**Product**
A wind-up wooden toy robot that walks across a desk on two feet.

**Who it is for**
A chain of museum shops. It sells the robot to adults as a desk toy and keeps one out at every till. Strangers wind, pose, press and drag the till samples all day.

**Volume**
- 2,000 a year.

**What it must do**
- Walk at least 250 mm on one wind, for at least 10 seconds, on a smooth level table.
- Step with its feet in turn, so that it reads as walking. What carries it should not show from above.
- Stand with both feet level wherever it stops.
- Let each arm swing by hand from hanging to level, and hold any pose between.
- Let the head turn to face any way and stay there. It should also sit slightly crooked, 1 to 3 degrees to either side.

**Size and mass**
- In any pose, winder included: at most 65 mm wide, 55 mm deep and 70 mm high.
- At most 50 g.

**Handling**
- Stay upright in any pose on a shelf tilted 10 degrees in any direction.
- Survive a palm pressing on the head with 100 N.
- Survive a finger's 20 N: pushing a foot forward, pulling a hand out sideways, or pressing down on the winder.

**Surroundings**
- Indoors, from dry winter heating to damp summer air. It must keep walking through both.

**Repair**
- A worn-out drive can be changed and the body kept.

**Open**
- Construction, processes and suppliers are for the design team to propose.

---

**What the brief really asks**

Three demands pull against each other: feet that step, feet that are level wherever the spring stops, and a body that strangers lean on. The spring is weak and the palm is strong, so the running gear must turn almost freely and still carry 100 N.

I buy the drive. At 2,000 a year I won't develop a clockwork when stock white-knob motors come with spring, ratchet, 1:5 step-up and governor in a case of 20.5 x 18.5 x 7.5 mm. I take five working turns, 7 mN m at the knob when wound and 1.7 when nearly spent, and a fifth of that at the output. I order the lot with a mainspring that slips in its drum just above 7 mN m, so that nobody can overwind it. Such motors differ from make to make, so the lot gets measured before any tool is cut.

**How it walks**

Driven wheels under fixed feet would be simplest, but nothing steps. Feet lifted on eccentrics do step, but with a 1.8 mm throw one foot can stop 3.6 mm above the other. Feet fixed rigidly to swinging legs tilt: at 8.1 degrees a foot rises 13 x sin 8.1 = 1.8 mm under the torso's edge, so the torso would have to stand that much higher.

So the feet stay level and slide. Each hangs from a leg and a stay, both 24 mm between pins and 9 mm apart, which make a parallelogram with the motor case and the foot. A crank with 1.8 mm throw, 12.8 mm below the hip, runs in a slot in the leg. The foot moves 24 x 1.8 / 12.8 = 3.4 mm each way and rises only 0.24 mm, inside a 0.8 mm gap under the torso. The two cranks stand half a turn apart.

Each foot rolls on two 6 mm rollers with soft tyres. Both have twelve ratchet teeth, being one moulding, and a steel click lets the front one turn forward only. The foot moving back therefore grips and pushes the body on, while the other rolls ahead. The click drops by its own weight, because a spring would load a motor with little to spare.

One knob turn gives five crank turns and ten strokes of 6.75 mm. Each stroke can lose up to one tooth, 6π / 12 = 1.6 mm, and on average half of that. That gives about 60 mm a turn, or 300 mm a wind. The 0.2 mm of play in the crank's slot can take another 0.2 x 24 / 12.8 = 0.4 mm a stroke, which leaves 280. If every stroke also lost a whole tooth, it would be about 240 mm.

Nearly run down, the crank has 0.34 mN m. It drives both legs at once, with one pin 11 mm and the other 14.6 mm below the hip at mid-stroke, which leaves at least 0.34 / (1.8 x 24 x (1/11 + 1/14.6)) = 0.05 N at the foot. Rolling takes about 0.45 N of weight x 0.2 friction x 1/3 (pin radius over roller radius) = 0.03 N. The rest is for the clicks, slots and eyes.

**Two feet 1.2 mm apart**

The feet must not rub. The hip eyes are 4.2 mm long, 3.8 between their lead-ins, and reamed to 0.03 mm of play. A foot can wander inward 0.03 / 3.8 x 24 = 0.19 mm, plus 0.15 of end play: 0.34 mm each. Twist in the eyes makes it about 0.4 at the toes, or 0.8 for the pair. The other 0.4 is left for damp pine. Moulded holes alone would not hold that, so they are cored small and reamed. All these fits are in plastic and steel. Wood only covers them, so damp air cannot tighten a bearing.

**Blocks round the motor**

The motor sets the torso. Its hip pins are 18.7 mm long, so the pocket is 19 wide. Walls of 7.5 mm remain at the sides, enough for blind shoulder screws, and 2.5 mm front and back. The torso is 34 x 26 x 23 mm. Torso, neck and arms are beech, because screws and pins bear in them. Head, claws, feet and chest plate are pine. The head is the largest block, and in beech it would gain about 5 g at the worst height.

The winding shaft enters through a slot from below, so motor and legs go in as one unit. A beech keeper closes the slot under the shaft, and it matters. With 20 N on the knob and no keeper, the 1.5 mm shaft bends from the case face: 20 x 25.4 / 0.33 = 1,530 MPa. With the keeper's lug under it the lever is 10.1 mm and the stress 610 MPa, which spring steel takes. The lug also stops the right arm before it reaches the shaft.

**Poses**

A rubber ring squeezed from 1 to 0.8 mm holds each arm. The arm stands 0.2 mm off the torso, so a sideways pull lands it on the wood and the screw is pulled rather than bent. The neck turns on the 4 mm barrel of a binding post. Its screw and washer stop on the barrel's end, so the ring's squeeze doesn't depend on who tightens it. The head rocks on a plain 3 mm pin below its centre of mass, so it falls to one side and lies there on the neck's base.

**Making it**

The blocks are sawn from planed strip and milled; pocket corners take the cutter's radius. Leg, stay and roller are moulded in acetal, the sole in ABS, and the crank is die-cast in zinc. These five earn tools because they are small, detailed and needed at 4,000 a year or more. The click is laser-cut, the hip pins are turned, and the tyres are sliced from tube. Eye nails, screws, rings, clips and dowel pins are stock. There are no cables.

**Assembly and repair**

Each foot is built first: rollers, leg and stay in the sole, four pins pressed through, click laid in, wooden block glued on the rim. Cranks, hip pins, legs and clips then go on the motor, which can be run bare. The neck is screwed up while a driver still reaches its nut through the empty pocket. Then come motor, keeper, arms, head and head pin.

The motor is held by hot-melt, which lets go when warmed. The keeper is glued and the cranks are pressed on, so a motor change takes a new keeper and perhaps new cranks.

**Check against the brief**

- **Size: met.** It is 57.9 mm wide over knob and screw head, about 50 deep with the head half turned, and 63.4 high with the head leaning.
- **Mass: to be weighed.** I estimate 40 to 46 g.
- **Walk: to be tested.** I expect 280 to 300 mm in 12 s, but 240 if every stroke loses a whole tooth, and it hangs on the motor lot. At 240 the rollers would need 16 teeth, for 260.
- **Stepping, level feet, hidden running gear: met.** One foot may stop up to 6.8 mm ahead of the other.
- **Arms: range met.** Both swing from above level to past hanging; the right stops at 96 degrees below level, and the left goes on round the back. Holding is to be tested.
- **Head: turn and tilt met.** It turns all round, once any raised hand is lowered out of its way, and leans 2.1 to 2.5 degrees, depending on the pin's play. The ring's hold is to be tested.
- **Tilted shelf: missed facing downhill, not shown facing uphill, otherwise met by calculation.** The centre of mass is about 30 mm up and the rollers are 10 mm ahead and behind. It tips at about 15 degrees, allowing 2 mm for the eyes and for arms held forward. Facing downhill it stays upright but can roll away, since nothing brakes the rollers forward, and at the edge it falls. Each front roller must get a light brake of 0.45 x sin 10 / 2 = 0.04 N, and the motor a flatter spring that still gives 3.4 mN m after its five turns, twice as much as now, for 0.1 N at the foot. Whether one fits the stock case is open, and the walk must be tested with the brakes on, because the gripping front roller carries only 0.45 / 4 = 0.11 N and has to push the braked foot ahead. Facing uphill, only the clicked front rollers hold. They carry 0.45 x (10 - 30 x tan 10) / 20 = 0.11 N against a pull of 0.08 N, so the tyres need a friction of about 0.75; with less, the rear rollers need clicks too.
- **Palm, 100 N: to be tested.** Each link carries 25 N, and bending 2.2 mm off the blade's middle gives 25 x 2.2 / 1.54 = 36 MPa in acetal. The weak spot is the pine round the head pin: 50 / (3 x 4.2) = 4 MPa across the grain, about where pine starts to dent. If it does, a 4 mm pin, set higher to clear the neck screw, brings that to 3 MPa.
- **Foot, 20 N: to be tested.** The leg sees 35 MPa and holds. But a foot forced against a fully wound plain spring can break it. Overwinding can too. So the mainspring slips in its drum just above 7 mN m, which may mean a dearer, special lot. If it slips at 7.5, the crank has 1.5 mN m, and at mid-stroke the foot gives way at 1.5 x 14.6 / (1.8 x 24) = 0.5 N plus the gears' friction. It then swings to the end of its stroke, where the leg takes the push. The forced foot is still to be tested on that lot.
- **Hand, 20 N: to be tested.** The screw sees 20 x 19.4 / 4.4 = 88 N. Its thread should hold in beech, but its small head presses 88 / 7.2 = 12 MPa on the arm and may dent it. A 5 mm washer must go under it, for 88 / 15.5 = 6 MPa. The glued wrist is less certain too; if it parts, it needs a longer dowel and a shallower jaw.
- **Winder, 20 N: open at the lug.** Pressed at the knob's tip, the shaft sees 20 x 13.5 / 0.33 = 820 MPa and holds, provided the lot's shafts are spring-hard. But the lug gets up to 38 N, and 38 x 2 / 3.45 = 22 MPa at its root is too much for beech across the grain. The keeper's grain must run out along the lug.
- **Seasons: to be tested.** The bearings are safe, but damp pine feet swell toward each other. From 6 to 12% moisture, the 18 mm of pine between the soles' middles gains about 18 x 6 x 0.0025 = 0.27 mm. Feet 0.9 mm apart would have only 0.9 - 0.8 = 0.1 mm to spare when all play closes up. At 1.2 mm they have 0.4, and 0.13 is left in damp air. The walk in damp air is still to be tested.
- **Drive change: to be tested,** at the loss of the keeper and perhaps the cranks.
- **All day at the till: not shown.** Dragged backward, the robot scrapes its locked front tyres and loads the clicks. Wear of tyres, teeth and slots needs an endurance test before release.

The model that follows still has the steeper spring, the rollers without a brake and the shoulder screws without washers, and it doesn't set the keeper's grain. I won't release it until all four are put right.

design.py (build123d, millimetres) builds the pieces and their assembly, and ends with product, the parts list, where each made piece names the folder of its shop programs. Its other words: bodies: what moves as one, the first standing still; joins: how the copies of a body hold; joints: a tree, each at 0 in the pose drawn; stops: copies that meet at the end of a range; loops: pins that close a linkage; couples: gears, screws, belts and cables; followers: pushed along until they touch; rolls: how it runs on the floor; order: each copy with the way it comes from, and how far; show: about six seconds of the product at work; along: threaded on before the wire is fixed; yearly: how many are made in a year; spec: the ratings, loads, sizes and flows of such a product; drives: what moves each axis; tools: tool points with their payload; unit: two parts of one bought reducer or screw.

FILE: design.py
"""Wind-up wooden robot: painted blocks round a stock spring motor that shuffles two feet on one-way rollers.

The robot faces -y and its knob is on its right, at -x. Pieces of the motor, the legs and the rollers
are built with their Z across the robot (+x), their X to the back (+y) and their Y up.
"""
from math import asin, cos, degrees, radians, sin, tan

from build123d import *


HEAD_TURN = -10
HEAD_LEAN = 2.5
RIGHT_ARM_DROP, LEFT_ARM_DROP = 53, 15

# Stock wind-up motor: 5 working turns, from 1.7 to 7 mN m at the knob and a fifth of that at the crank shaft, for 300 mm of walk in 12 s
MAIN = (0, 21.5)
KNOB_D, KNOB_L, KNOB_TIP, KNOB_ROUND, SHAFT_D = 5, 6.8, 32.5, 1.6, 1.5
CASE_W, CASE_D, CASE_H, CASE_R, CASE_WALL = 7.5, 20.5, 18.5, 2.2, 1
HIP_Y, HIP_Z, CRANK_Z = 4.5, 27, 14.2  # its two mounting holes, and its output shaft under the rear one
CRANK_SHAFT_D, CRANK_FLATS, FLATS_L, KNOB_GRIP = 2, 1.3, 2.3, 4.4
STEP_UP, DRUM_D, PINION_D, MOTOR_PLAY = 5, 11.5, 5, 0.05

# Wooden blocks
EASE = 0.3  # sanded edges
GLUE, MOUTH, LEAD_IN = 0.1, 0.4, 0.2  # glue line, and lead-ins of the routed pockets and of small pieces
CUTTER_R = 2.5  # corners of routed pockets
GROUND_GAP = 1.7
FOOT_W, FOOT_L, FOOT_H = 17.15, 33, 7.5
FOOT_GAP = 1.2  # the play of both feet together, and room for their pine to swell in damp air
FOOT_BEVEL, FOOT_INNER_BEVEL = 1.5, 0.6
FOOT_X = (FOOT_W + FOOT_GAP) / 2
WAIST_GAP = 0.8  # the feet rise 0.25 at the ends of their swing
TORSO_W, TORSO_D, TORSO_H = 34, 26, 23
TORSO_Z = GROUND_GAP + FOOT_H + WAIST_GAP
TORSO_TOP = TORSO_Z + TORSO_H
TORSO_WALL, POCKET_W = 2.5, 19  # motor pocket, open below; the motor stops on its roof
POCKET_D, POCKET_H = TORSO_D - 2 * TORSO_WALL, HIP_Z + CASE_R + GLUE - TORSO_Z
SIDE_WALL = (TORSO_W - POCKET_W) / 2
SHAFT_SLOT, KEEPER_T, LUG_OUT, LUG_H = 2.4, 6, 2, 3  # the keeper closes the slot, and its lug stops the right arm short of the winding shaft
KEEPER_H = MAIN[1] - SHAFT_SLOT / 2 - TORSO_Z
PLATE_W, PLATE_H, PLATE_T, PLATE_R = 23, 14.5, 2.5, 2.2
HEAD_W, HEAD_D, HEAD_H, NECK_GAP = 40, 28, 28.5, 1
EYE_D, EYE_H, EYE_PITCH, EYE_UP = 12.5, 3.8, 21.6, 9.7
EYE_SKIN, EYE_SHANK, EYE_L, EYE_POINT, EYE_PILOT, EYE_PILOT_L = 0.45, 1.5, 13, 3.3, 1.1, 9
NECK_W = 27
NECK_D, NECK_BASE, POST_W, POST_H = 14, 4.5, 12, 13.5  # a wide base, and a post that rises between the eyes' nails
ROCK_Z, ROCK_HOLE = 42.5, 3.2  # the head rocks on a plain pin
HEAD_PIN_D, HEAD_PIN_L, HEAD_PIN_SUNK, HEAD_PIN_HOLE = 3, 24, 1.5, 2.9  # pressed in both cheeks, to the end of its hole
MORTISE_W, MORTISE_D, POST_ROOM_W = 32, NECK_D + 0.6, 17.5
HEAD_Z = TORSO_TOP + NECK_GAP
POST_ROOM_H = POST_H  # clears the post by the neck gap
# The roof of the mortise comes down on the neck's base at full lean
MORTISE_H = ROCK_Z - HEAD_Z + (TORSO_TOP + NECK_BASE - ROCK_Z) * cos(radians(HEAD_LEAN)) + NECK_W / 2 * sin(radians(HEAD_LEAN))
SHOULDER = (-6.3, 26.5)
ARM_W, ARM_H, ARM_L, ARM_BACK, ARM_GAP = 6.5, 6.8, 12.5, 4.7, 0.2
ARM_RANGE = {"right": (-30, 96), "left": (-21, 196)}  # degrees below level: the keeper's lug and the head end them
ARM_X = TORSO_W / 2 + ARM_GAP + ARM_W / 2
CLAW_W, CLAW_H, CLAW_L, JAW_GAP, JAW_DEPTH = 7, 8.2, 7.2, 2.8, 3.5
CLAW_OUT = (CLAW_W - ARM_W) / 2  # flush with the arm on the torso's side
DOWEL_D, DOWEL_HOLE = 2.9, 3
WRIST_DOWEL_L, WRIST_DEPTH = 7, 4

# Shoulders: a rubber ring, sunk in the arm and squeezed by a fifth, keeps the pose
SCREW_D, SHOULDER_SCREW_L, PAN_D, PAN_H, PAN_RIM = 2, 13, 3.8, 1.66, 0.7
CROSS_W, CROSS_TIP, CROSS_T, CROSS_DEPTH = 2.2, 0.6, 0.45, 1.1
SCREW_CLEAR = 2.3  # pushed sideways, the arm lands on the torso before it binds on the screw
SCREW_PILOT, PILOT_L = 1.4, SHOULDER_SCREW_L - ARM_W - ARM_GAP  # blind, so that no glue reaches the hips
CORD, SQUEEZED, RING_SEAT_D = 1, 0.8, 4.4
RING_SEAT_H = SQUEEZED - ARM_GAP

# Neck: it turns on the barrel of a binding post; screw and washer stop on the barrel's end, which sets the ring's squeeze
NECK_M, BARREL_D, BARREL_L, BARREL_HOLE, THREAD_L = 3, 4, 8, 4.2, 6.5
NUT_HEAD_D, NUT_HEAD_T, NUT_SLOT, NUT_SEAT_D, NUT_WELL = 9, 1, 0.8, 9.5, 7.5
NECK_SCREW_L, BUTTON_D, BUTTON_H, BUTTON_RIM, BUTTON_KEY = 5, 5.7, 1.65, 0.25, 2
WASHER_D, WASHER_BORE, WASHER_T, NECK_CORD, NECK_SQUEEZED = 7, 3.2, 0.5, 1.5, 1.2
NUT_Z = TORSO_TOP - TORSO_WALL
NECK_WASHER_Z = NUT_Z + BARREL_L
NECK_FLOOR = NECK_WASHER_Z - NECK_SQUEEZED - TORSO_TOP

# Legs: each foot hangs level from a slotted leg and a stay, whose reamed eyes keep it clear of the other foot and of the wood
DRAFT, END_PLAY, PIN_PLAY = 0.5, 0.15, 0.2
PIN_D, EYE_REAM, SEAT_REAM, CORE_PIN_D = 2, 2.03, 1.97, 1.7  # hip and sole pins; running in the eyes, pressed in the soles
HIP_PLAY, ANKLE_PLAY = 0.05, 0.1  # at each end of the eye
HIP_W, EYE_R, LEG_T, LEG_W, STAY_W = 4.2, 1.9, 1.6, 5.4, 3.6
HIP_PIN_L, GROOVE_D, GROOVE_W, CLIP_D, CLIP_T = 18.7, 1.5, 0.5, 4, 0.4
THROW, CRANK_PIN_D, CRANK_D, CRANK_TIGHT = 1.8, 1.6, 5.8, 0.03
LEG_X = CASE_W / 2 + HIP_PLAY + HIP_W  # outer face of blade and hip eye
GROOVE_X = LEG_X + HIP_PLAY
CRANK_X = CASE_W / 2 + END_PLAY
CRANK_T = LEG_X - LEG_T - END_PLAY - CRANK_X

# Soles: a frame in one piece with four pins, two rollers and a click in each foot
SOLE_X, SOLE_W, SOLE_L, SOLE_T, SOLE_LOW, BRIDGE_TOP = 9.4, 12, 24.6, 1.2, 0.7, 5.4
RIM_W, RIM_L, RIM_R = 15, 30, 2.5  # the dark rim that the wooden block sits on
OPENING_L, OPENING_R, ROOT_R = 26.6, 0.8, 0.4
RECESS_W, RECESS_L, RECESS_H, RECESS_R = SOLE_W + 2 * GLUE, 27, 5.5, 1.7
SOLE_TOP = GROUND_GAP + RECESS_H - GLUE  # the cheeks rise to the roof of the recess, which shuts the click in
WINDOW_W, WINDOW_L, WINDOW_X = 5.4, 18, 6  # passes the hip eyes
SOLE_ROOM = SOLE_W - 2 * SOLE_T
ROLLER_Y, TYRE_D, TYRE_BORE, TYRE_W, ROLLER_HUB = 10, 6, 4, 1.8, 4.3
AXLE_Z = TYRE_D / 2
LEG_L = HIP_Z - AXLE_Z
ROLLER_L, RATCHET_W = SOLE_ROOM - 2 * END_PLAY, 5.2
RATCHET_TEETH, RATCHET_TIP, RATCHET_ROOT, RATCHET_LEAN, TOOTH_LAND = 12, 2.65, 2.2, 3, 4

# Click: a steel flap that rocks on the front edge of its ears, in notches of the cheeks; its weight lays its stem end-on in the front roller's teeth
CLICK_T, CLICK_W, CLICK_L, CLICK_R, CLICK_AT, CLICK_SLOPE = 0.91, 1.6, 8.9, 0.4, 75, 5
NOTCH_W, NOTCH_FLOOR, PAD_T, PAD_L = 1.5, 5.9, 2, 4  # each cheek is thickened by a pad round its notch
EAR_W, EAR_SPAN, BAR_W, BAR_L = 1.2, 11.6, 2, SOLE_W - 2 * (PAD_T + ANKLE_PLAY)
CLICK_PIVOT = (-0.5, NOTCH_FLOOR)


def polar(r, angle, centre=(0, 0)):
    return (centre[0] + r * cos(radians(angle)), centre[1] + r * sin(radians(angle)))


CRANK = (HIP_Y, CRANK_Z)
HIPS = [(HIP_Y, HIP_Z), (-HIP_Y, HIP_Z)]
SOLE_PINS = [(y, AXLE_Z) for y in (-ROLLER_Y, -HIP_Y, HIP_Y, ROLLER_Y)]
SWING = degrees(asin(THROW / (HIP_Z - CRANK_Z)))
SHAFT_START = KNOB_L - KNOB_TIP - KNOB_GRIP

ON_FLOOR = (Align.CENTER, Align.CENTER, Align.MIN)
HANGING = (Align.CENTER, Align.CENTER, Align.MAX)


def drill_shape(d, depth):
    """A blind hole that runs down from z = 0 and ends in the drill's point."""
    with BuildPart() as hole:
        with BuildSketch(Plane.XZ):
            Polygon((0, 0), (0, -depth - 0.3 * d), (d / 2, -depth), (d / 2, 0), align=None)
        revolve(axis=Axis.Z)
    return hole.part


def mouth(block):
    """The edges of the pocket in a block's underside."""
    return block.faces().sort_by(Axis.Z)[0].inner_wires()[0].edges()


def steel_pin(d, length):
    with BuildPart() as pin:
        Cylinder(d / 2, length, align=ON_FLOOR)
        chamfer(pin.edges().filter_by(GeomType.CIRCLE), d / 10)
    return pin.part


def peg(d, length):
    with BuildPart() as pin:
        Cylinder(d / 2, length, align=ON_FLOOR)
        chamfer(pin.edges().sort_by(Axis.Z)[-1], LEAD_IN)
    return pin.part


def bore(d, length):
    """A hole from z = 0 up to length, with a lead-in at each end."""
    with BuildPart() as hole:
        with BuildSketch(Plane.XZ):
            Polygon((0, 0), (d / 2 + LEAD_IN, 0), (d / 2, LEAD_IN), (d / 2, length - LEAD_IN), (d / 2 + LEAD_IN, length), (0, length), align=None)
        revolve(axis=Axis.Z)
    return hole.part


def two_flats(under=0):
    """The section of the motor's output ends."""
    with BuildSketch() as section:
        Circle((CRANK_SHAFT_D - under) / 2)
        Rectangle(CRANK_SHAFT_D, CRANK_FLATS - under, mode=Mode.INTERSECT)
    return section.sketch


def toothed(teeth, corners, first=0):
    """A ring of straight-sided teeth, each through the corners (radius, angle)."""
    with BuildSketch() as outline:
        Polygon(*[polar(r, first + k * 360 / teeth + a) for k in range(teeth) for r, a in corners], align=None)
    return outline.sketch


# ---------------------------------------------------------------- wooden pieces

def make_head():
    with BuildPart() as head:
        Box(HEAD_W, HEAD_D, HEAD_H, align=ON_FLOOR)
        fillet(head.edges(), EASE)
        for width, depth in ((MORTISE_W, MORTISE_H), (POST_ROOM_W, POST_ROOM_H)):
            with BuildSketch():
                RectangleRounded(width, MORTISE_D, CUTTER_R)
            extrude(amount=depth, mode=Mode.SUBTRACT)
        chamfer(mouth(head), MOUTH)
        with Locations(Plane.XZ.offset(HEAD_D / 2)):
            with Locations((-EYE_PITCH / 2, EYE_UP), (EYE_PITCH / 2, EYE_UP)):
                add(drill_shape(EYE_PILOT, EYE_PILOT_L), mode=Mode.SUBTRACT)
        with Locations(Plane((0, HEAD_D / 2, ROCK_Z - HEAD_Z), z_dir=(0, 1, 0))):
            add(drill_shape(HEAD_PIN_HOLE, HEAD_PIN_SUNK + HEAD_PIN_L), mode=Mode.SUBTRACT)
    return head.part


def make_neck():
    with BuildPart() as neck:
        Box(NECK_W, NECK_D, POST_H, align=ON_FLOOR)
        fillet(neck.edges(), EASE)
        with Locations(*[(s * (NECK_W + POST_W) / 2, 0, NECK_BASE) for s in (-1, 1)]):
            Box(NECK_W, NECK_D, POST_H, align=ON_FLOOR, mode=Mode.SUBTRACT)
        with Locations((0, 0, POST_H)):
            CounterBoreHole(BARREL_HOLE / 2, NUT_WELL / 2, POST_H - NECK_FLOOR)
        with Locations((0, 0, ROCK_Z - TORSO_TOP)):
            Cylinder(ROCK_HOLE / 2, NECK_D, rotation=(90, 0, 0), mode=Mode.SUBTRACT)
    return neck.part


def make_wrist_dowel():
    with BuildPart() as rod:
        Cylinder(DOWEL_D / 2, WRIST_DOWEL_L, align=ON_FLOOR)
        chamfer(rod.edges().filter_by(GeomType.CIRCLE), LEAD_IN)
    return rod.part


def make_torso():
    with BuildPart() as torso:
        Box(TORSO_W, TORSO_D, TORSO_H, align=ON_FLOOR)
        fillet(torso.edges(), EASE)
        with BuildSketch():
            RectangleRounded(POCKET_W, POCKET_D, CUTTER_R)
        extrude(amount=POCKET_H, mode=Mode.SUBTRACT)
        chamfer(mouth(torso), MOUTH)
        with Locations(Plane((0, 0, POCKET_H), z_dir=(0, 0, -1))):
            CounterBoreHole((BARREL_D + GLUE) / 2, NUT_SEAT_D / 2, NUT_Z - TORSO_Z - POCKET_H)
        with Locations(*[Plane((s * TORSO_W / 2, SHOULDER[0], SHOULDER[1] - TORSO_Z), z_dir=(s, 0, 0)) for s in (-1, 1)]):
            add(drill_shape(SCREW_PILOT, PILOT_L), mode=Mode.SUBTRACT)
        with BuildSketch(Plane.YZ):  # the winding shaft slides up this slot
            SlotCenterPoint((MAIN[0], 0), (MAIN[0], MAIN[1] - TORSO_Z), SHAFT_SLOT)
        extrude(amount=-TORSO_W / 2, mode=Mode.SUBTRACT)
    return torso.part


def make_shaft_keeper():
    """Closes the torso's slot, and catches the winding shaft when the knob is pushed down; its lug, at -X, is the right arm's stop."""
    with BuildPart() as keeper:
        Box(KEEPER_T, SHAFT_SLOT - GLUE, KEEPER_H, align=(Align.MIN, Align.CENTER, Align.MIN))
        with Locations((0, 0, KEEPER_H)):
            Box(LUG_OUT, SHAFT_SLOT - GLUE, LUG_H, align=(Align.MAX, Align.CENTER, Align.MAX))
    return keeper.part


def make_chest_plate():
    with BuildPart() as plate:
        with BuildSketch():
            RectangleRounded(PLATE_W, PLATE_H, PLATE_R)
        extrude(amount=PLATE_T)
        chamfer(plate.edges().group_by(Axis.Z)[-1], LEAD_IN)
    return plate.part


def make_arm():
    """The shoulder's axis is X, the torso is at -X, and the arm points to -Y; turned over it is the other arm."""
    with BuildPart() as arm:
        with Locations((0, ARM_BACK - ARM_L / 2, 0)):
            Box(ARM_W, ARM_L, ARM_H)
        fillet(arm.edges(), EASE)
        with Locations(Plane((-ARM_W / 2, 0, 0), z_dir=(-1, 0, 0))):
            CounterBoreHole(SCREW_CLEAR / 2, RING_SEAT_D / 2, RING_SEAT_H)
        with Locations(Plane.XZ.offset(ARM_L - ARM_BACK)):
            add(drill_shape(DOWEL_HOLE, WRIST_DEPTH), mode=Mode.SUBTRACT)
    return arm.part


def make_claw():
    """The wrist is at the origin, and the jaws point to -Y."""
    with BuildPart() as claw:
        with Locations((CLAW_OUT, -CLAW_L / 2, 0)):
            Box(CLAW_W, CLAW_L, CLAW_H)
        fillet(claw.edges(), EASE)
        with BuildSketch(Plane.YZ):
            with Locations((-CLAW_L, 0)):
                SlotOverall(2 * JAW_DEPTH, JAW_GAP)
        extrude(amount=CLAW_W, both=True, mode=Mode.SUBTRACT)
        with Locations(Plane.ZX):
            add(drill_shape(DOWEL_HOLE, CLAW_L - JAW_DEPTH), mode=Mode.SUBTRACT)
    return claw.part


def make_foot():
    """Its outer side is +X; turned end for end it is the other foot."""
    with BuildPart() as foot:
        with BuildSketch(Plane.XZ) as section:
            Rectangle(FOOT_W, FOOT_H, align=(Align.CENTER, Align.MIN))
            chamfer(section.vertices().group_by(Axis.X)[-1].sort_by(Axis.Y)[-1], FOOT_BEVEL)
            chamfer(section.vertices().group_by(Axis.X)[0].sort_by(Axis.Y)[-1], FOOT_INNER_BEVEL)
            fillet(section.vertices().group_by(Axis.Y)[0], EASE)
        extrude(amount=FOOT_L / 2, both=True)
        with BuildSketch(Plane.YZ) as side:
            Rectangle(FOOT_L, FOOT_H, align=(Align.CENTER, Align.MIN))
            chamfer(side.vertices().group_by(Axis.Y)[-1], FOOT_BEVEL)
        extrude(amount=FOOT_W, both=True, mode=Mode.INTERSECT)
        chamfer(foot.edges().filter_by(Axis.Z), LEAD_IN)
        with BuildSketch():
            with Locations((SOLE_X - FOOT_X, 0)):
                RectangleRounded(RECESS_W, RECESS_L, RECESS_R)
        extrude(amount=RECESS_H, mode=Mode.SUBTRACT)
        chamfer(mouth(foot), MOUTH)
        with BuildSketch():
            with Locations((WINDOW_X - FOOT_X, 0)):
                RectangleRounded(WINDOW_W, WINDOW_L, RECESS_R)
        extrude(amount=FOOT_H, mode=Mode.SUBTRACT)
    return foot.part


# ---------------------------------------------------------------- cranks, legs and soles

def make_crank():
    """Pressed on the flats of the motor's shaft, up to their shoulder; the flats set the two half a turn apart."""
    with BuildPart() as crank:
        Cylinder(CRANK_D / 2, CRANK_T, align=ON_FLOOR)
        extrude(two_flats(CRANK_TIGHT), CRANK_T, mode=Mode.SUBTRACT)
        chamfer(mouth(crank), LEAD_IN / 2)
        with Locations((0, THROW, CRANK_T)):
            add(peg(CRANK_PIN_D, LEG_T + 2 * END_PLAY))
    return crank.part


def make_hip_pin():
    """Lies in a mounting hole of the motor and carries the same link of both legs, between two clips."""
    with BuildPart() as pin:
        with Locations((0, 0, -HIP_PIN_L / 2)):
            add(steel_pin(PIN_D, HIP_PIN_L))
        with BuildSketch(Plane.XZ):
            with Locations(*[(GROOVE_D / 2, s * (GROOVE_X + GROOVE_W / 2)) for s in (-1, 1)]):
                Rectangle(PIN_D, GROOVE_W, align=(Align.MIN, Align.CENTER))
        revolve(axis=Axis.Z, mode=Mode.SUBTRACT)
    return pin.part


HIP_SPAN = (-HIP_W, HIP_W)  # start and length of each eye, from the blade's outer face
ANKLE_SPAN = (SOLE_X - SOLE_ROOM / 2 + ANKLE_PLAY - LEG_X, SOLE_ROOM - 2 * ANKLE_PLAY)


def link(blade, hole):
    """A blade under z = 0 that hangs from the origin, with a long eye at hip and ankle; turned about Y it fits the other side."""
    with BuildPart() as part:
        extrude(blade, -LEG_T)
        for y, (start, length) in ((0, HIP_SPAN), (-LEG_L, ANKLE_SPAN)):
            with Locations((0, y, start)):
                Cylinder(EYE_R, length, align=ON_FLOOR)
                add(bore(hole, length), mode=Mode.SUBTRACT)
    return part.part


def make_leg(hole=EYE_REAM):
    """Widest where the crank's pin runs in its slot."""
    slot = CRANK_Z - HIP_Z
    edge = [(STAY_W / 2, 0), (LEG_W / 2, slot + THROW), (LEG_W / 2, slot - THROW), (STAY_W / 2, -LEG_L)]
    with BuildSketch() as blade:
        Polygon(*edge[::-1], *[(-x, y) for x, y in edge], align=None)
        with Locations((0, slot)):
            SlotCenterToCenter(2 * (THROW + PIN_PLAY), CRANK_PIN_D + PIN_PLAY, rotation=90, mode=Mode.SUBTRACT)
    return link(blade.sketch, hole)


def make_stay(hole=EYE_REAM):
    """As long as the leg, and ahead of the winding shaft."""
    with BuildSketch() as blade:
        Rectangle(STAY_W, LEG_L, align=(Align.CENTER, Align.MAX))
    return link(blade.sketch, hole)


def make_sole(drilled=True):
    """Stands upright over the origin: a rim, two cheeks for the pins and the click's ears, and a bridge between them."""
    pads = [(s * (SOLE_W - PAD_T) / 2, 0) for s in (-1, 1)]
    with BuildPart() as sole:
        with BuildSketch(Plane.XY.offset(GROUND_GAP)):
            Rectangle(SOLE_W, SOLE_L)
            Rectangle(SOLE_ROOM, SOLE_L, mode=Mode.SUBTRACT)
            with Locations(*pads):
                Rectangle(PAD_T, PAD_L)
        extrude(amount=SOLE_TOP - GROUND_GAP, taper=DRAFT)
        with BuildSketch(Plane.XY.offset(GROUND_GAP)):
            Rectangle(SOLE_W - SOLE_T, SOLE_T)
        bridge = extrude(amount=BRIDGE_TOP - GROUND_GAP, taper=DRAFT)
        with BuildSketch(Plane.XY.offset(SOLE_LOW)):
            RectangleRounded(RIM_W, RIM_L, RIM_R)
            RectangleRounded(SOLE_ROOM, OPENING_L, OPENING_R, mode=Mode.SUBTRACT)
            add(bridge.faces().sort_by(Axis.Z)[0].moved(Pos(0, 0, -GROUND_GAP)))
            with Locations(*pads):
                Rectangle(PAD_T, PAD_L)
        extrude(amount=GROUND_GAP - SOLE_LOW)
        roots = sole.edges().filter_by(Axis.Y).filter_by_position(Axis.Z, GROUND_GAP - GLUE, GROUND_GAP + GLUE)
        fillet([edge for edge in roots if edge.is_interior], ROOT_R)
        with BuildSketch(Plane.XY.offset(NOTCH_FLOOR)):
            Rectangle(SOLE_W, NOTCH_W)
        extrude(amount=SOLE_TOP - NOTCH_FLOOR, taper=-DRAFT, mode=Mode.SUBTRACT)
        if drilled:
            with BuildSketch(Plane.YZ):
                with Locations(*SOLE_PINS):
                    Circle(SEAT_REAM / 2)
            extrude(amount=SOLE_W, both=True, mode=Mode.SUBTRACT)
    return sole.part


def make_roller():
    corners = [(RATCHET_ROOT, 0), (RATCHET_TIP, RATCHET_LEAN), (RATCHET_TIP, RATCHET_LEAN + TOOTH_LAND)]
    with BuildPart() as roller:
        Cylinder(ROLLER_HUB / 2, ROLLER_L)
        chamfer(roller.edges().filter_by(GeomType.CIRCLE), LEAD_IN)
        extrude(toothed(RATCHET_TEETH, corners, CLICK_AT), RATCHET_W / 2, both=True)
        with Locations((0, 0, -ROLLER_L / 2)):
            add(bore(PIN_D + PIN_PLAY, ROLLER_L), mode=Mode.SUBTRACT)
    return roller.part


def make_tyre():
    """A slice of soft tube, stretched over the roller's hub."""
    with BuildPart() as tyre:
        Cylinder(TYRE_D / 2, TYRE_W)
        Hole(TYRE_BORE / 2)
    return tyre.part


def make_click():
    """Lies on z = 0, the front edge of its ears along X and its stem toward -Y; it fits either way up, and runs dry."""
    with BuildPart() as click:
        with BuildSketch() as outline:
            with Locations((0, EAR_W)):
                Rectangle(BAR_L, BAR_W, align=(Align.CENTER, Align.MAX))
            Rectangle(CLICK_W, CLICK_L, align=(Align.CENTER, Align.MAX))
            fillet(outline.vertices().group_by(Axis.Y)[1], CLICK_R)
            Rectangle(EAR_SPAN, EAR_W, align=(Align.CENTER, Align.MIN))
        extrude(amount=CLICK_T)
    return click.part


# ---------------------------------------------------------------- the bought motor; its spring, ratchet, teeth, idler and governor are left undrawn

def make_motor_case():
    """Built about the robot's middle plane"""
    with BuildPart() as case:
        with BuildSketch():
            with Locations((0, TORSO_Z + POCKET_H - CASE_H / 2)):
                RectangleRounded(CASE_D, CASE_H, CASE_R)
        extrude(amount=CASE_W / 2, both=True)
        chamfer(case.edges().filter_by(Plane.XY), MOUTH)
        for at, room in ((MAIN, DRUM_D), (CRANK, PINION_D)):
            with Locations(at):
                Cylinder(room / 2 + END_PLAY, CASE_W - 2 * CASE_WALL, mode=Mode.SUBTRACT)
        for at, d in ((MAIN, SHAFT_D), (CRANK, CRANK_SHAFT_D), *[(hip, PIN_D) for hip in HIPS]):
            with Locations((*at, -CASE_W / 2)):
                add(bore(d + MOTOR_PLAY, CASE_W), mode=Mode.SUBTRACT)
    return case.part


DRUM_W = CASE_W - 2 * (CASE_WALL + MOTOR_PLAY)


def make_main_gear():
    """The spring's drum with its gear"""
    with BuildPart() as drum:
        Cylinder(DRUM_D / 2, DRUM_W)
        Hole((SHAFT_D + MOTOR_PLAY) / 2)
    return drum.part


def make_crank_shaft():
    """The motor's output, with its pinion, and two flats and a shoulder at each end"""
    with BuildPart() as shaft:
        Cylinder(PINION_D / 2, DRUM_W)
        Cylinder(CRANK_SHAFT_D / 2, 2 * CRANK_X)
        extrude(two_flats(), CRANK_X + FLATS_L, both=True)
        chamfer(shaft.edges().group_by(Axis.Z)[0] + shaft.edges().group_by(Axis.Z)[-1], LEAD_IN / 2)
    return shaft.part


def make_winding_shaft():
    return steel_pin(SHAFT_D, CASE_W / 2 - SHAFT_START)


def make_knob():
    slim = KNOB_D / 2 - KNOB_L / 2 * tan(radians(2 * DRAFT))
    with BuildPart() as knob:
        with BuildSketch(Plane.XZ) as profile:
            Polygon((0, -KNOB_L / 2), (slim, -KNOB_L / 2), (KNOB_D / 2, 0), (slim, KNOB_L / 2), (0, KNOB_L / 2), align=None)
            fillet(profile.vertices().group_by(Axis.X)[1], KNOB_ROUND)
        revolve(axis=Axis.Z)
        with Locations((0, 0, KNOB_L / 2)):
            Hole(SHAFT_D / 2, KNOB_GRIP)
    return knob.part


# ---------------------------------------------------------------- other bought pieces

def make_eye():
    dome = (EYE_D**2 / 4 + EYE_H**2) / (2 * EYE_H)
    with BuildPart() as nail:
        with Locations((0, 0, EYE_H - dome)):
            Sphere(dome)
            Sphere(dome - EYE_SKIN, mode=Mode.SUBTRACT)
        split(bisect_by=Plane.XY, keep=Keep.TOP)
        with Locations((0, 0, EYE_POINT - EYE_L)):
            Cylinder(EYE_SHANK / 2, EYE_H - EYE_SKIN / 2 + EYE_L - EYE_POINT, align=ON_FLOOR)
            Cone(0.1, EYE_SHANK / 2, EYE_POINT, align=HANGING)
    return nail.part


def cross_recess():
    with BuildPart() as recess:
        with BuildSketch(Plane.XZ):
            Polygon((-CROSS_W / 2, 0), (-CROSS_TIP / 2, -CROSS_DEPTH), (CROSS_TIP / 2, -CROSS_DEPTH), (CROSS_W / 2, 0), align=None)
        blade = extrude(amount=CROSS_T / 2, both=True)
        add(blade, rotation=(0, 0, 90))
    return recess.part


def make_shoulder_screw():
    r = SCREW_D / 2
    with BuildPart() as screw:
        with BuildSketch(Plane.XZ):
            with BuildLine():
                Polyline((0, PAN_H), (0, -SHOULDER_SCREW_L), (0.2, -SHOULDER_SCREW_L), (r, 1.6 - SHOULDER_SCREW_L), (r, 0), (PAN_D / 2, 0), (PAN_D / 2, PAN_RIM))
                TangentArc((0, PAN_H), (PAN_D / 2, PAN_RIM), tangent=(1, 0))
            make_face()
        revolve(axis=Axis.Z)
        with Locations((0, 0, PAN_H)):
            add(cross_recess(), mode=Mode.SUBTRACT)
    return screw.part


def make_head_pin():
    return steel_pin(HEAD_PIN_D, HEAD_PIN_L)


def make_neck_nut():
    """The sleeve of a binding post: its head lies under z = 0."""
    with BuildPart() as nut:
        Cylinder(NUT_HEAD_D / 2, NUT_HEAD_T, align=HANGING)
        fillet(nut.edges().sort_by(Axis.Z)[0], NUT_HEAD_T / 2)
        add(peg(BARREL_D, BARREL_L))
        with Locations((0, 0, BARREL_L)):
            Hole(NECK_M / 2, THREAD_L)
        with Locations((0, 0, -NUT_HEAD_T)):
            Box(NUT_HEAD_D, NUT_SLOT, NUT_HEAD_T, mode=Mode.SUBTRACT)
    return nut.part


def make_neck_screw():
    with BuildPart() as screw:
        Cylinder(BUTTON_D / 2, BUTTON_H, align=ON_FLOOR)
        fillet(screw.edges().sort_by(Axis.Z)[-1], BUTTON_H - BUTTON_RIM)
        add(peg(NECK_M, NECK_SCREW_L), rotation=(180, 0, 0))
        with BuildSketch(Plane.XY.offset(BUTTON_H)):
            RegularPolygon(BUTTON_KEY / 2, 6, major_radius=False)
        extrude(amount=-CROSS_DEPTH, mode=Mode.SUBTRACT)
    return screw.part


def make_neck_washer():
    with BuildPart() as washer:
        Cylinder(WASHER_D / 2, WASHER_T, align=ON_FLOOR)
        Hole(WASHER_BORE / 2)
    return washer.part


def make_neck_ring():
    with BuildPart() as ring:
        Torus((BARREL_D + NECK_CORD) / 2, NECK_CORD / 2)
    return ring.part


def make_friction_ring():
    with BuildPart() as ring:
        Torus((SCREW_D + CORD) / 2, CORD / 2)
    return ring.part


def make_hip_clip():
    """Open toward +X."""
    with BuildPart() as clip:
        with BuildSketch():
            Circle(CLIP_D / 2)
            Circle(GROOVE_D / 2, mode=Mode.SUBTRACT)
            Rectangle(CLIP_D, 0.85 * GROOVE_D, align=(Align.MIN, Align.CENTER), mode=Mode.SUBTRACT)
        extrude(amount=CLIP_T)
    return clip.part


def make_sole_pin():
    return steel_pin(PIN_D, SOLE_W)


# ---------------------------------------------------------------- places

def across(x, at=(0, 0), turn=0, way=1):
    """Lays a piece's Z along x, at (y, z); way -1 turns it to face the other side."""
    return Pos(x, *at) * Plane.YZ.location * Rot(0, 90 - 90 * way, 0) * Rot(0, 0, turn)


SIDES = {"right": -1, "left": 1}
NECK_AT = Pos(0, 0, TORSO_TOP) * Rot(0, 0, HEAD_TURN)
HEAD_AT = Pos(0, 0, ROCK_Z) * Rot(0, 0, HEAD_TURN) * Rot(0, -HEAD_LEAN, 0) * Pos(0, 0, HEAD_Z - ROCK_Z)
ARMS_AT = [Pos(s * ARM_X, *SHOULDER) * Rot(drop, 0, 0) * Rot(0, 90 - 90 * s, 0) for s, drop in ((-1, RIGHT_ARM_DROP), (1, LEFT_ARM_DROP))]
SOLES_X = [-SOLE_X, SOLE_X]
ROLLERS = [(x, at) for x in SOLES_X for at in (SOLE_PINS[0], SOLE_PINS[3])]

if __name__ == "__main__":
    eye, arm, claw, wrist_dowel, foot = make_eye(), make_arm(), make_claw(), make_wrist_dowel(), make_foot()
    shoulder_screw, friction_ring, crank, leg, stay = make_shoulder_screw(), make_friction_ring(), make_crank(), make_leg(), make_stay()
    hip_pin, hip_clip = make_hip_pin(), make_hip_clip()
    sole, sole_pin, roller, tyre, click = make_sole(), make_sole_pin(), make_roller(), make_tyre(), make_click()
    assembly = Compound(children=[
        Pos(0, 0, TORSO_Z) * make_torso(),  # Torso-1
        Pos(0, -TORSO_D / 2, TORSO_Z + TORSO_H / 2) * Rot(90, 0, 0) * make_chest_plate(),  # Chest plate-1
        Pos(-TORSO_W / 2, MAIN[0], TORSO_Z) * make_shaft_keeper(),  # Shaft keeper-1
        NECK_AT * make_neck(),  # Neck-1
        Pos(0, 0, NUT_Z) * make_neck_nut(),  # Neck nut-1
        Pos(0, 0, NECK_WASHER_Z - NECK_SQUEEZED / 2) * make_neck_ring(),  # Neck ring-1
        Pos(0, 0, NECK_WASHER_Z) * make_neck_washer(),  # Neck washer-1
        Pos(0, 0, NECK_WASHER_Z + WASHER_T) * make_neck_screw(),  # Neck screw-1
        HEAD_AT * make_head(),  # Head-1
        HEAD_AT * Pos(0, HEAD_D / 2 - HEAD_PIN_SUNK, ROCK_Z - HEAD_Z) * Rot(90, 0, 0) * make_head_pin(),  # Head pin-1
        *[HEAD_AT * Pos(s * EYE_PITCH / 2, -HEAD_D / 2, EYE_UP) * Rot(90, 0, 0) * eye for s in (-1, 1)],  # Eye
        *[at * arm for at in ARMS_AT],  # Arm
        *[at * Pos(0, ARM_BACK - ARM_L, 0) * claw for at in ARMS_AT],  # Claw
        *[at * Pos(0, ARM_BACK - ARM_L + WRIST_DEPTH, 0) * Rot(90, 0, 0) * wrist_dowel for at in ARMS_AT],  # Wrist dowel
        *[across(s * (ARM_X + ARM_W / 2), SHOULDER, 30, s) * shoulder_screw for s in (-1, 1)],  # Shoulder screw
        *[across(s * (TORSO_W + SQUEEZED) / 2, SHOULDER) * friction_ring for s in (-1, 1)],  # Friction ring
        across(0) * make_motor_case(),  # Motor case-1
        across(0, MAIN) * make_main_gear(),  # Main gear-1
        across(SHAFT_START, MAIN) * make_winding_shaft(),  # Winding shaft-1
        across(KNOB_L / 2 - KNOB_TIP, MAIN) * make_knob(),  # Knob-1
        across(0, CRANK) * make_crank_shaft(),  # Crank shaft-1
        *[across(s * CRANK_X, CRANK, 90 + 90 * s, s) * crank for s in (-1, 1)],  # Crank
        *[across(0, hip) * hip_pin for hip in HIPS],  # Hip pin
        *[across(s * (GROOVE_X + (GROOVE_W - CLIP_T) / 2), hip, -90, s) * hip_clip for s in (-1, 1) for hip in HIPS],  # Hip clip
        *[across(s * LEG_X, HIPS[0], way=s) * leg for s in (-1, 1)],  # Leg
        *[across(s * LEG_X, HIPS[1], way=s) * stay for s in (-1, 1)],  # Stay
        *[Pos(s * FOOT_X, 0, GROUND_GAP) * Rot(0, 0, 90 - 90 * s) * foot for s in (-1, 1)],  # Foot
        *[Pos(x, 0, 0) * sole for x in SOLES_X],  # Sole
        *[across(x - SOLE_W / 2, at) * sole_pin for x in SOLES_X for at in SOLE_PINS],  # Sole pin
        *[across(x, at) * roller for x, at in ROLLERS],  # Roller
        *[across(x + s * (RATCHET_W + TYRE_W) / 2, at) * tyre for x, at in ROLLERS for s in (-1, 1)],  # Tyre
        *[Pos(x, *CLICK_PIVOT) * Rot(CLICK_SLOPE, 0, 0) * click for x in SOLES_X],  # Click
    ])


def copies(piece, *numbers):
    return [f"{piece}-{n}" for n in numbers]


def hinge(name, on, moves, at, axis=(1, 0, 0), **more):
    return {"name": name, "type": "hinge", "on": on, "moves": moves, "at": list(at), "axis": list(axis), **more}


def put(names, way, travel):
    return {"put": names, "from": list(way), "travel": travel}


RIGHT, LEFT, UP, DOWN, FRONT = (-1, 0, 0), (1, 0, 0), (0, 0, 1), (0, 0, -1), (0, -1, 0)
HEAD_BACK = tuple(HEAD_AT.y_axis.direction)
HEAD_FRONT = tuple(-v for v in HEAD_BACK)
bodies = {
    "torso": ["Torso-1"],
    "neck": ["Neck-1"],
    "head": ["Head-1", "Head pin-1", "Eye-1", "Eye-2"],
    "main gear": ["Main gear-1"],
    "winder": ["Winding shaft-1", "Knob-1"],
    "crank": ["Crank shaft-1", "Crank-1", "Crank-2"],
}
joints = [
    # The motor's ratchet lets wind turn one way only; its spring slips in the drum about six turns from slack, and run ends when it is slack
    hinge("run", "torso", "main gear", (0, *MAIN), RIGHT),
    hinge("wind", "main gear", "winder", (0, *MAIN)),
    hinge("crank", "torso", "crank", (0, *CRANK)),
    hinge("neck", "torso", "neck", (0, 0, TORSO_TOP), UP, holds_by=["Neck ring-1", "Neck-1"]),
    hinge("head rock", "neck", "head", (0, 0, ROCK_Z), HEAD_BACK, range=[0, 2 * HEAD_LEAN], holds_by="hand"),
]
joins = [
    ["Chest plate-1", "Torso-1", "glue"], ["Shaft keeper-1", "Torso-1", "glue"], ["Neck nut-1", "Torso-1", "glue"], ["Head pin-1", "Head-1", "press"],
    ["Motor case-1", "Torso-1", "glue"],  # hot-melt on its front and back edge only, which lets go when warmed
    ["Crank-1", "Crank shaft-1", "press"], ["Crank-2", "Crank shaft-1", "press"],
]
stops = [{"joint": "head rock", "at": at, "between": ["Head-1", "Neck-1"]} for at in (0, 2 * HEAD_LEAN)]
ARM_STOPS = {"right": (["Claw-1", "Head-1"], ["Claw-1", "Shaft keeper-1"]), "left": (["Claw-2", "Head-1"], ["Claw-2", "Head-1"])}
loops, wheels, followers, foot_groups, arm_steps = [], [], [], [], []
for n, (side, s) in enumerate(SIDES.items(), 1):
    x, hip_x, out, drop = s * SOLE_X, s * (LEG_X - HIP_W / 2), (s, 0, 0), (RIGHT_ARM_DROP, LEFT_ARM_DROP)[n - 1]
    pins, rollers = copies("Sole pin", *range(4 * n - 3, 4 * n + 1)), (2 * n - 1, 2 * n)
    bodies |= {
        f"{side} arm": [f"Arm-{n}", f"Claw-{n}", f"Wrist dowel-{n}"],
        f"{side} leg": [f"Leg-{n}"], f"{side} stay": [f"Stay-{n}"],
        f"{side} foot": [f"Foot-{n}", f"Sole-{n}", *pins], f"{side} click": [f"Click-{n}"],
    }
    joints += [
        hinge(f"{side} shoulder", "torso", f"{side} arm", (s * ARM_X, *SHOULDER), range=[a - drop for a in ARM_RANGE[side]], holds_by=[f"Friction ring-{n}", f"Arm-{n}"]),
        hinge(f"{side} hip", "torso", f"{side} leg", (hip_x, *HIPS[0]), range=[-SWING, SWING]),
        hinge(f"{side} ankle", f"{side} leg", f"{side} foot", (x, *SOLE_PINS[2]), range=[-SWING, SWING]),
        hinge(f"{side} stay", "torso", f"{side} stay", (hip_x, *HIPS[1]), range=[-SWING, SWING]),
        hinge(f"{side} click", f"{side} foot", f"{side} click", (x, *CLICK_PIVOT), RIGHT, range=[0, CLICK_SLOPE]),
    ]
    loops += [
        {"between": [f"{side} leg", "crank"], "type": "slot", "at": [s * (LEG_X - LEG_T / 2), HIP_Y, CRANK_Z - s * THROW], "axis": [1, 0, 0], "along": [0, 0, 1]},
        {"between": [f"{side} stay", f"{side} foot"], "at": [x, *SOLE_PINS[1]], "axis": [1, 0, 0]},
    ]
    stops += [{"joint": f"{side} shoulder", "at": a - drop, "between": pair} for a, pair in zip(ARM_RANGE[side], ARM_STOPS[side])]
    followers += [{"joint": f"{side} click", "between": [f"Click-{n}", f"Roller-{rollers[0]}"], "toward": -1}]
    joins += [[f"Wrist dowel-{n}", f"Arm-{n}", "glue"], [f"Wrist dowel-{n}", f"Claw-{n}", "glue"], [f"Claw-{n}", f"Arm-{n}", "glue"]]
    joins += [[f"Eye-{n}", "Head-1", "glue"], [f"Shoulder screw-{n}", "Torso-1", "glue"]]  # a drop in each blind pilot hole locks them
    joins += [[f"Sole-{n}", f"Foot-{n}", "glue"]]  # on the rim, away from the pins and the click
    joins += [[pin, f"Sole-{n}", "press"] for pin in pins] + [[f"Hip clip-{2 * n - 2 + k}", f"Hip pin-{k}", "snap"] for k in (1, 2)]
    for k, end in zip(rollers, ("front", "rear")):
        name, tyres = f"{side} {end} roller", copies("Tyre", 2 * k - 1, 2 * k)
        bodies[name] = [f"Roller-{k}", *tyres]
        joints += [hinge(name, f"{side} foot", name, (x, *ROLLERS[k - 1][1]))]
        joins += [[tyre, f"Roller-{k}", "press"] for tyre in tyres]
        wheels += [[name, *tyres]]
        foot_groups += [{"group": name, "steps": [{"put": [f"Roller-{k}"]}, put(tyres[:1], RIGHT, 5), put(tyres[1:], LEFT, 5)]}]
    foot_groups += [{"group": f"{side} leg", "steps": [
        {"put": [f"Sole-{n}"]}, put([f"@{side} front roller"], UP, 8), put([f"@{side} rear roller"], UP, 8), put([f"Stay-{n}", f"Leg-{n}"], UP, 8),
        put(pins, out, 14), put([f"Click-{n}"], UP, 6), put([f"Foot-{n}"], UP, 30)]}]
    along_arm = tuple(-ARMS_AT[n - 1].y_axis.direction)
    arm_steps += [
        {"group": f"{side} arm", "steps": [{"put": [f"Arm-{n}"]}, put([f"Wrist dowel-{n}"], along_arm, 6), put([f"Claw-{n}"], along_arm, 6)]},
        put([f"Friction ring-{n}"], out, 5), put([f"@{side} arm"], out, 8), put([f"Shoulder screw-{n}"], out, 14),
    ]

WALK_PER_TURN = 60  # ten strokes of the feet, less what the clicks lose
SHOW_WIND = 540
BLACK, RED, BLUE = "#1d1c1b paint", "#e04a32 paint", "#7280e0 paint"
MOTOR = "white-knob wind-up spring motor with ratchet, 1:5 gearbox, governor and a mainspring that slips in its drum just above 7 mN m, 20.5 x 18.5 x 7.5, 2 mm output with flats on both sides"
product = {
    "name": "Wind-up wooden robot",
    "yearly": 2000,
    "pieces": {  # the wood under the paint is light pine, and beech where screws and pins bear
        "Head": {"folder": "head", "material": "pine", "finish": BLACK},
        "Neck": {"folder": "neck", "material": "beech", "finish": BLACK},
        "Torso": {"folder": "torso", "material": "beech", "finish": BLACK},
        "Shaft keeper": {"folder": "shaft_keeper", "material": "beech", "finish": BLACK},
        "Chest plate": {"folder": "chest_plate", "material": "pine", "finish": BLUE},
        "Arm": {"folder": "arm", "material": "beech", "finish": BLACK},
        "Claw": {"folder": "claw", "material": "pine", "finish": RED},
        "Wrist dowel": {"folder": "wrist_dowel", "material": "beech", "finish": RED},
        "Foot": {"folder": "foot", "material": "pine", "finish": RED},
        "Crank": {"folder": "crank", "material": "zinc", "finish": "zinc"},
        "Hip pin": {"folder": "hip_pin", "material": "stainless steel 303", "finish": "stainless steel"},
        "Leg": {"folder": "leg", "material": "acetal (POM)", "finish": "black plastic"},
        "Stay": {"folder": "stay", "material": "acetal (POM)", "finish": "black plastic"},
        "Sole": {"folder": "sole", "material": "ABS", "finish": "black plastic"},
        "Roller": {"folder": "roller", "material": "acetal (POM)", "finish": "black plastic"},
        "Tyre": {"folder": "tyre", "material": "TPE", "finish": "black rubber"},
        "Click": {"folder": "click", "material": "stainless steel 304", "finish": "stainless steel"},
        "Motor case": {"bought": MOTOR, "material": "ABS", "finish": "white plastic", "grams": 2},
        "Main gear": {"bought": MOTOR, "material": "acetal (POM)", "finish": "white plastic", "grams": 1.2},
        "Winding shaft": {"bought": MOTOR, "material": "spring steel", "finish": "stainless steel", "grams": 0.5},
        "Knob": {"bought": MOTOR, "material": "ABS", "finish": "#ece8e0 plastic", "grams": 0.1},
        "Crank shaft": {"bought": MOTOR, "material": "steel C45", "finish": "zinc steel", "grams": 0.3},
        "Eye": {"bought": "upholstery nail 12.5 x 13, domed, nickel plated", "material": "nickel-plated steel", "finish": "chrome", "grams": 0.8},
        "Shoulder screw": {"bought": "TAPPING 2x13", "finish": "chrome"},
        "Friction ring": {"bought": "ORING 2x1"},
        "Head pin": {"bought": "ISO2338 3x24"},
        "Neck nut": {"bought": "binding post sleeve nut M3, barrel 4 x 8, slotted head 9, steel", "material": "mild steel S235", "finish": "zinc steel", "grams": 0.9,
                     "threads": [{"male": False, "d": NECK_M, "pitch": 0.5, "from": [0, 0, BARREL_L], "to": [0, 0, BARREL_L - THREAD_L]}]},
        "Neck screw": {"bought": "ISO7380 M3x5"},
        "Neck washer": {"bought": "ISO7089 M3"},
        "Neck ring": {"bought": "ORING 4x1.5"},
        "Hip clip": {"bought": "DIN6799 1.5"},
        "Sole pin": {"bought": "ISO2338 2x12"},
    },
    "bodies": bodies,
    "joins": joins,
    "joints": joints,
    "stops": stops,
    "loops": loops,
    "couples": [{"follows": "crank", "drive": "run", "ratio": STEP_UP, "between": ["Crank shaft-1", "Main gear-1"], "unit": True}],
    # The motor's wound spring is the only supply: there are no cables, boards or sensors
    "drives": [{"joint": "run", "by": ["Motor case-1", "Main gear-1"], "rated": 0.0045, "peak": 0.007, "speed": 150}],
    "followers": followers,
    # The clicks let the front rollers turn forward only, so each foot grips while the other slides ahead
    "rolls": {"along": [0, -1, 0], "wheels": wheels},
    "order": [
        *foot_groups,
        {"group": "motor", "steps": [
            {"put": ["Motor case-1", "Main gear-1", "Winding shaft-1", "Knob-1", "Crank shaft-1"]},
            put(["Crank-1"], RIGHT, 4), put(["Crank-2"], LEFT, 4), put(["Hip pin-1", "Hip pin-2"], LEFT, 15),
            {"put": ["@right leg"], "path": [[-6, 0, 0], [0, 0, -25]]}, put(copies("Hip clip", 1, 2), UP, 5),
            put(["@left leg"], LEFT, 12), put(copies("Hip clip", 3, 4), UP, 5)]},
        {"group": "head", "steps": [{"put": ["Head-1"]}, put(["Eye-1", "Eye-2"], HEAD_FRONT, 15)]},
        {"put": ["Torso-1"]}, put(["Chest plate-1"], FRONT, 5),
        # The neck is screwed up while a driver can still hold its nut from the empty pocket
        put(["Neck nut-1"], DOWN, 32), put(["Neck-1"], UP, 10), put(["Neck ring-1"], UP, 12), put(["Neck washer-1"], UP, 12), put(["Neck screw-1"], UP, 14),
        put(["@motor"], DOWN, 25), {"put": ["Shaft keeper-1"], "path": [[-KEEPER_T - MOUTH, 0, 0], [0, TORSO_D, 0]]},
        *arm_steps,
        put(["@head"], UP, 15), put(["Head pin-1"], HEAD_BACK, 27),
    ],
    "show": [
        {"move": {"neck": 35, "head rock": 2 * HEAD_LEAN, "right shoulder": -55, "left shoulder": 60}, "seconds": 0.8},
        {"move": {"wind": SHOW_WIND, "neck": -HEAD_TURN, "left shoulder": -15}, "seconds": 1.2},
        *[{"move": {"run": run, "roll": run / 360 * WALK_PER_TURN}, "seconds": 0.6, "steady": True} for run in range(90, SHOW_WIND + 1, 90)],
        {"move": {"neck": 0, "head rock": 0, "right shoulder": 0, "left shoulder": 0}, "seconds": 0.7},
    ],
    "tools": [{"on": f"Claw-{n}", "at": list((at * Pos(CLAW_OUT, ARM_BACK - ARM_L - CLAW_L, 0)).position), "payload_kg": 0} for n, at in enumerate(ARMS_AT, 1)],
    "spec": {
        "size": [58, None, 63],
        "grams": 40,
        "work": [{"drive": "run", "by": "motor", "out": "right hip", "travel": 16, "newtons": 1.2, "rated": 4.5}],
        # A palm on the head, and a finger against a foot, a claw or the knob
        "loads": [{"on": "Head-1", "newtons": 100, "way": list(DOWN)}, {"on": "Foot-1", "newtons": 20, "way": list(FRONT)},
                  {"on": "Claw-2", "newtons": 20, "way": list(LEFT)}, {"on": "Knob-1", "newtons": 20, "way": list(DOWN)}],
    },
}
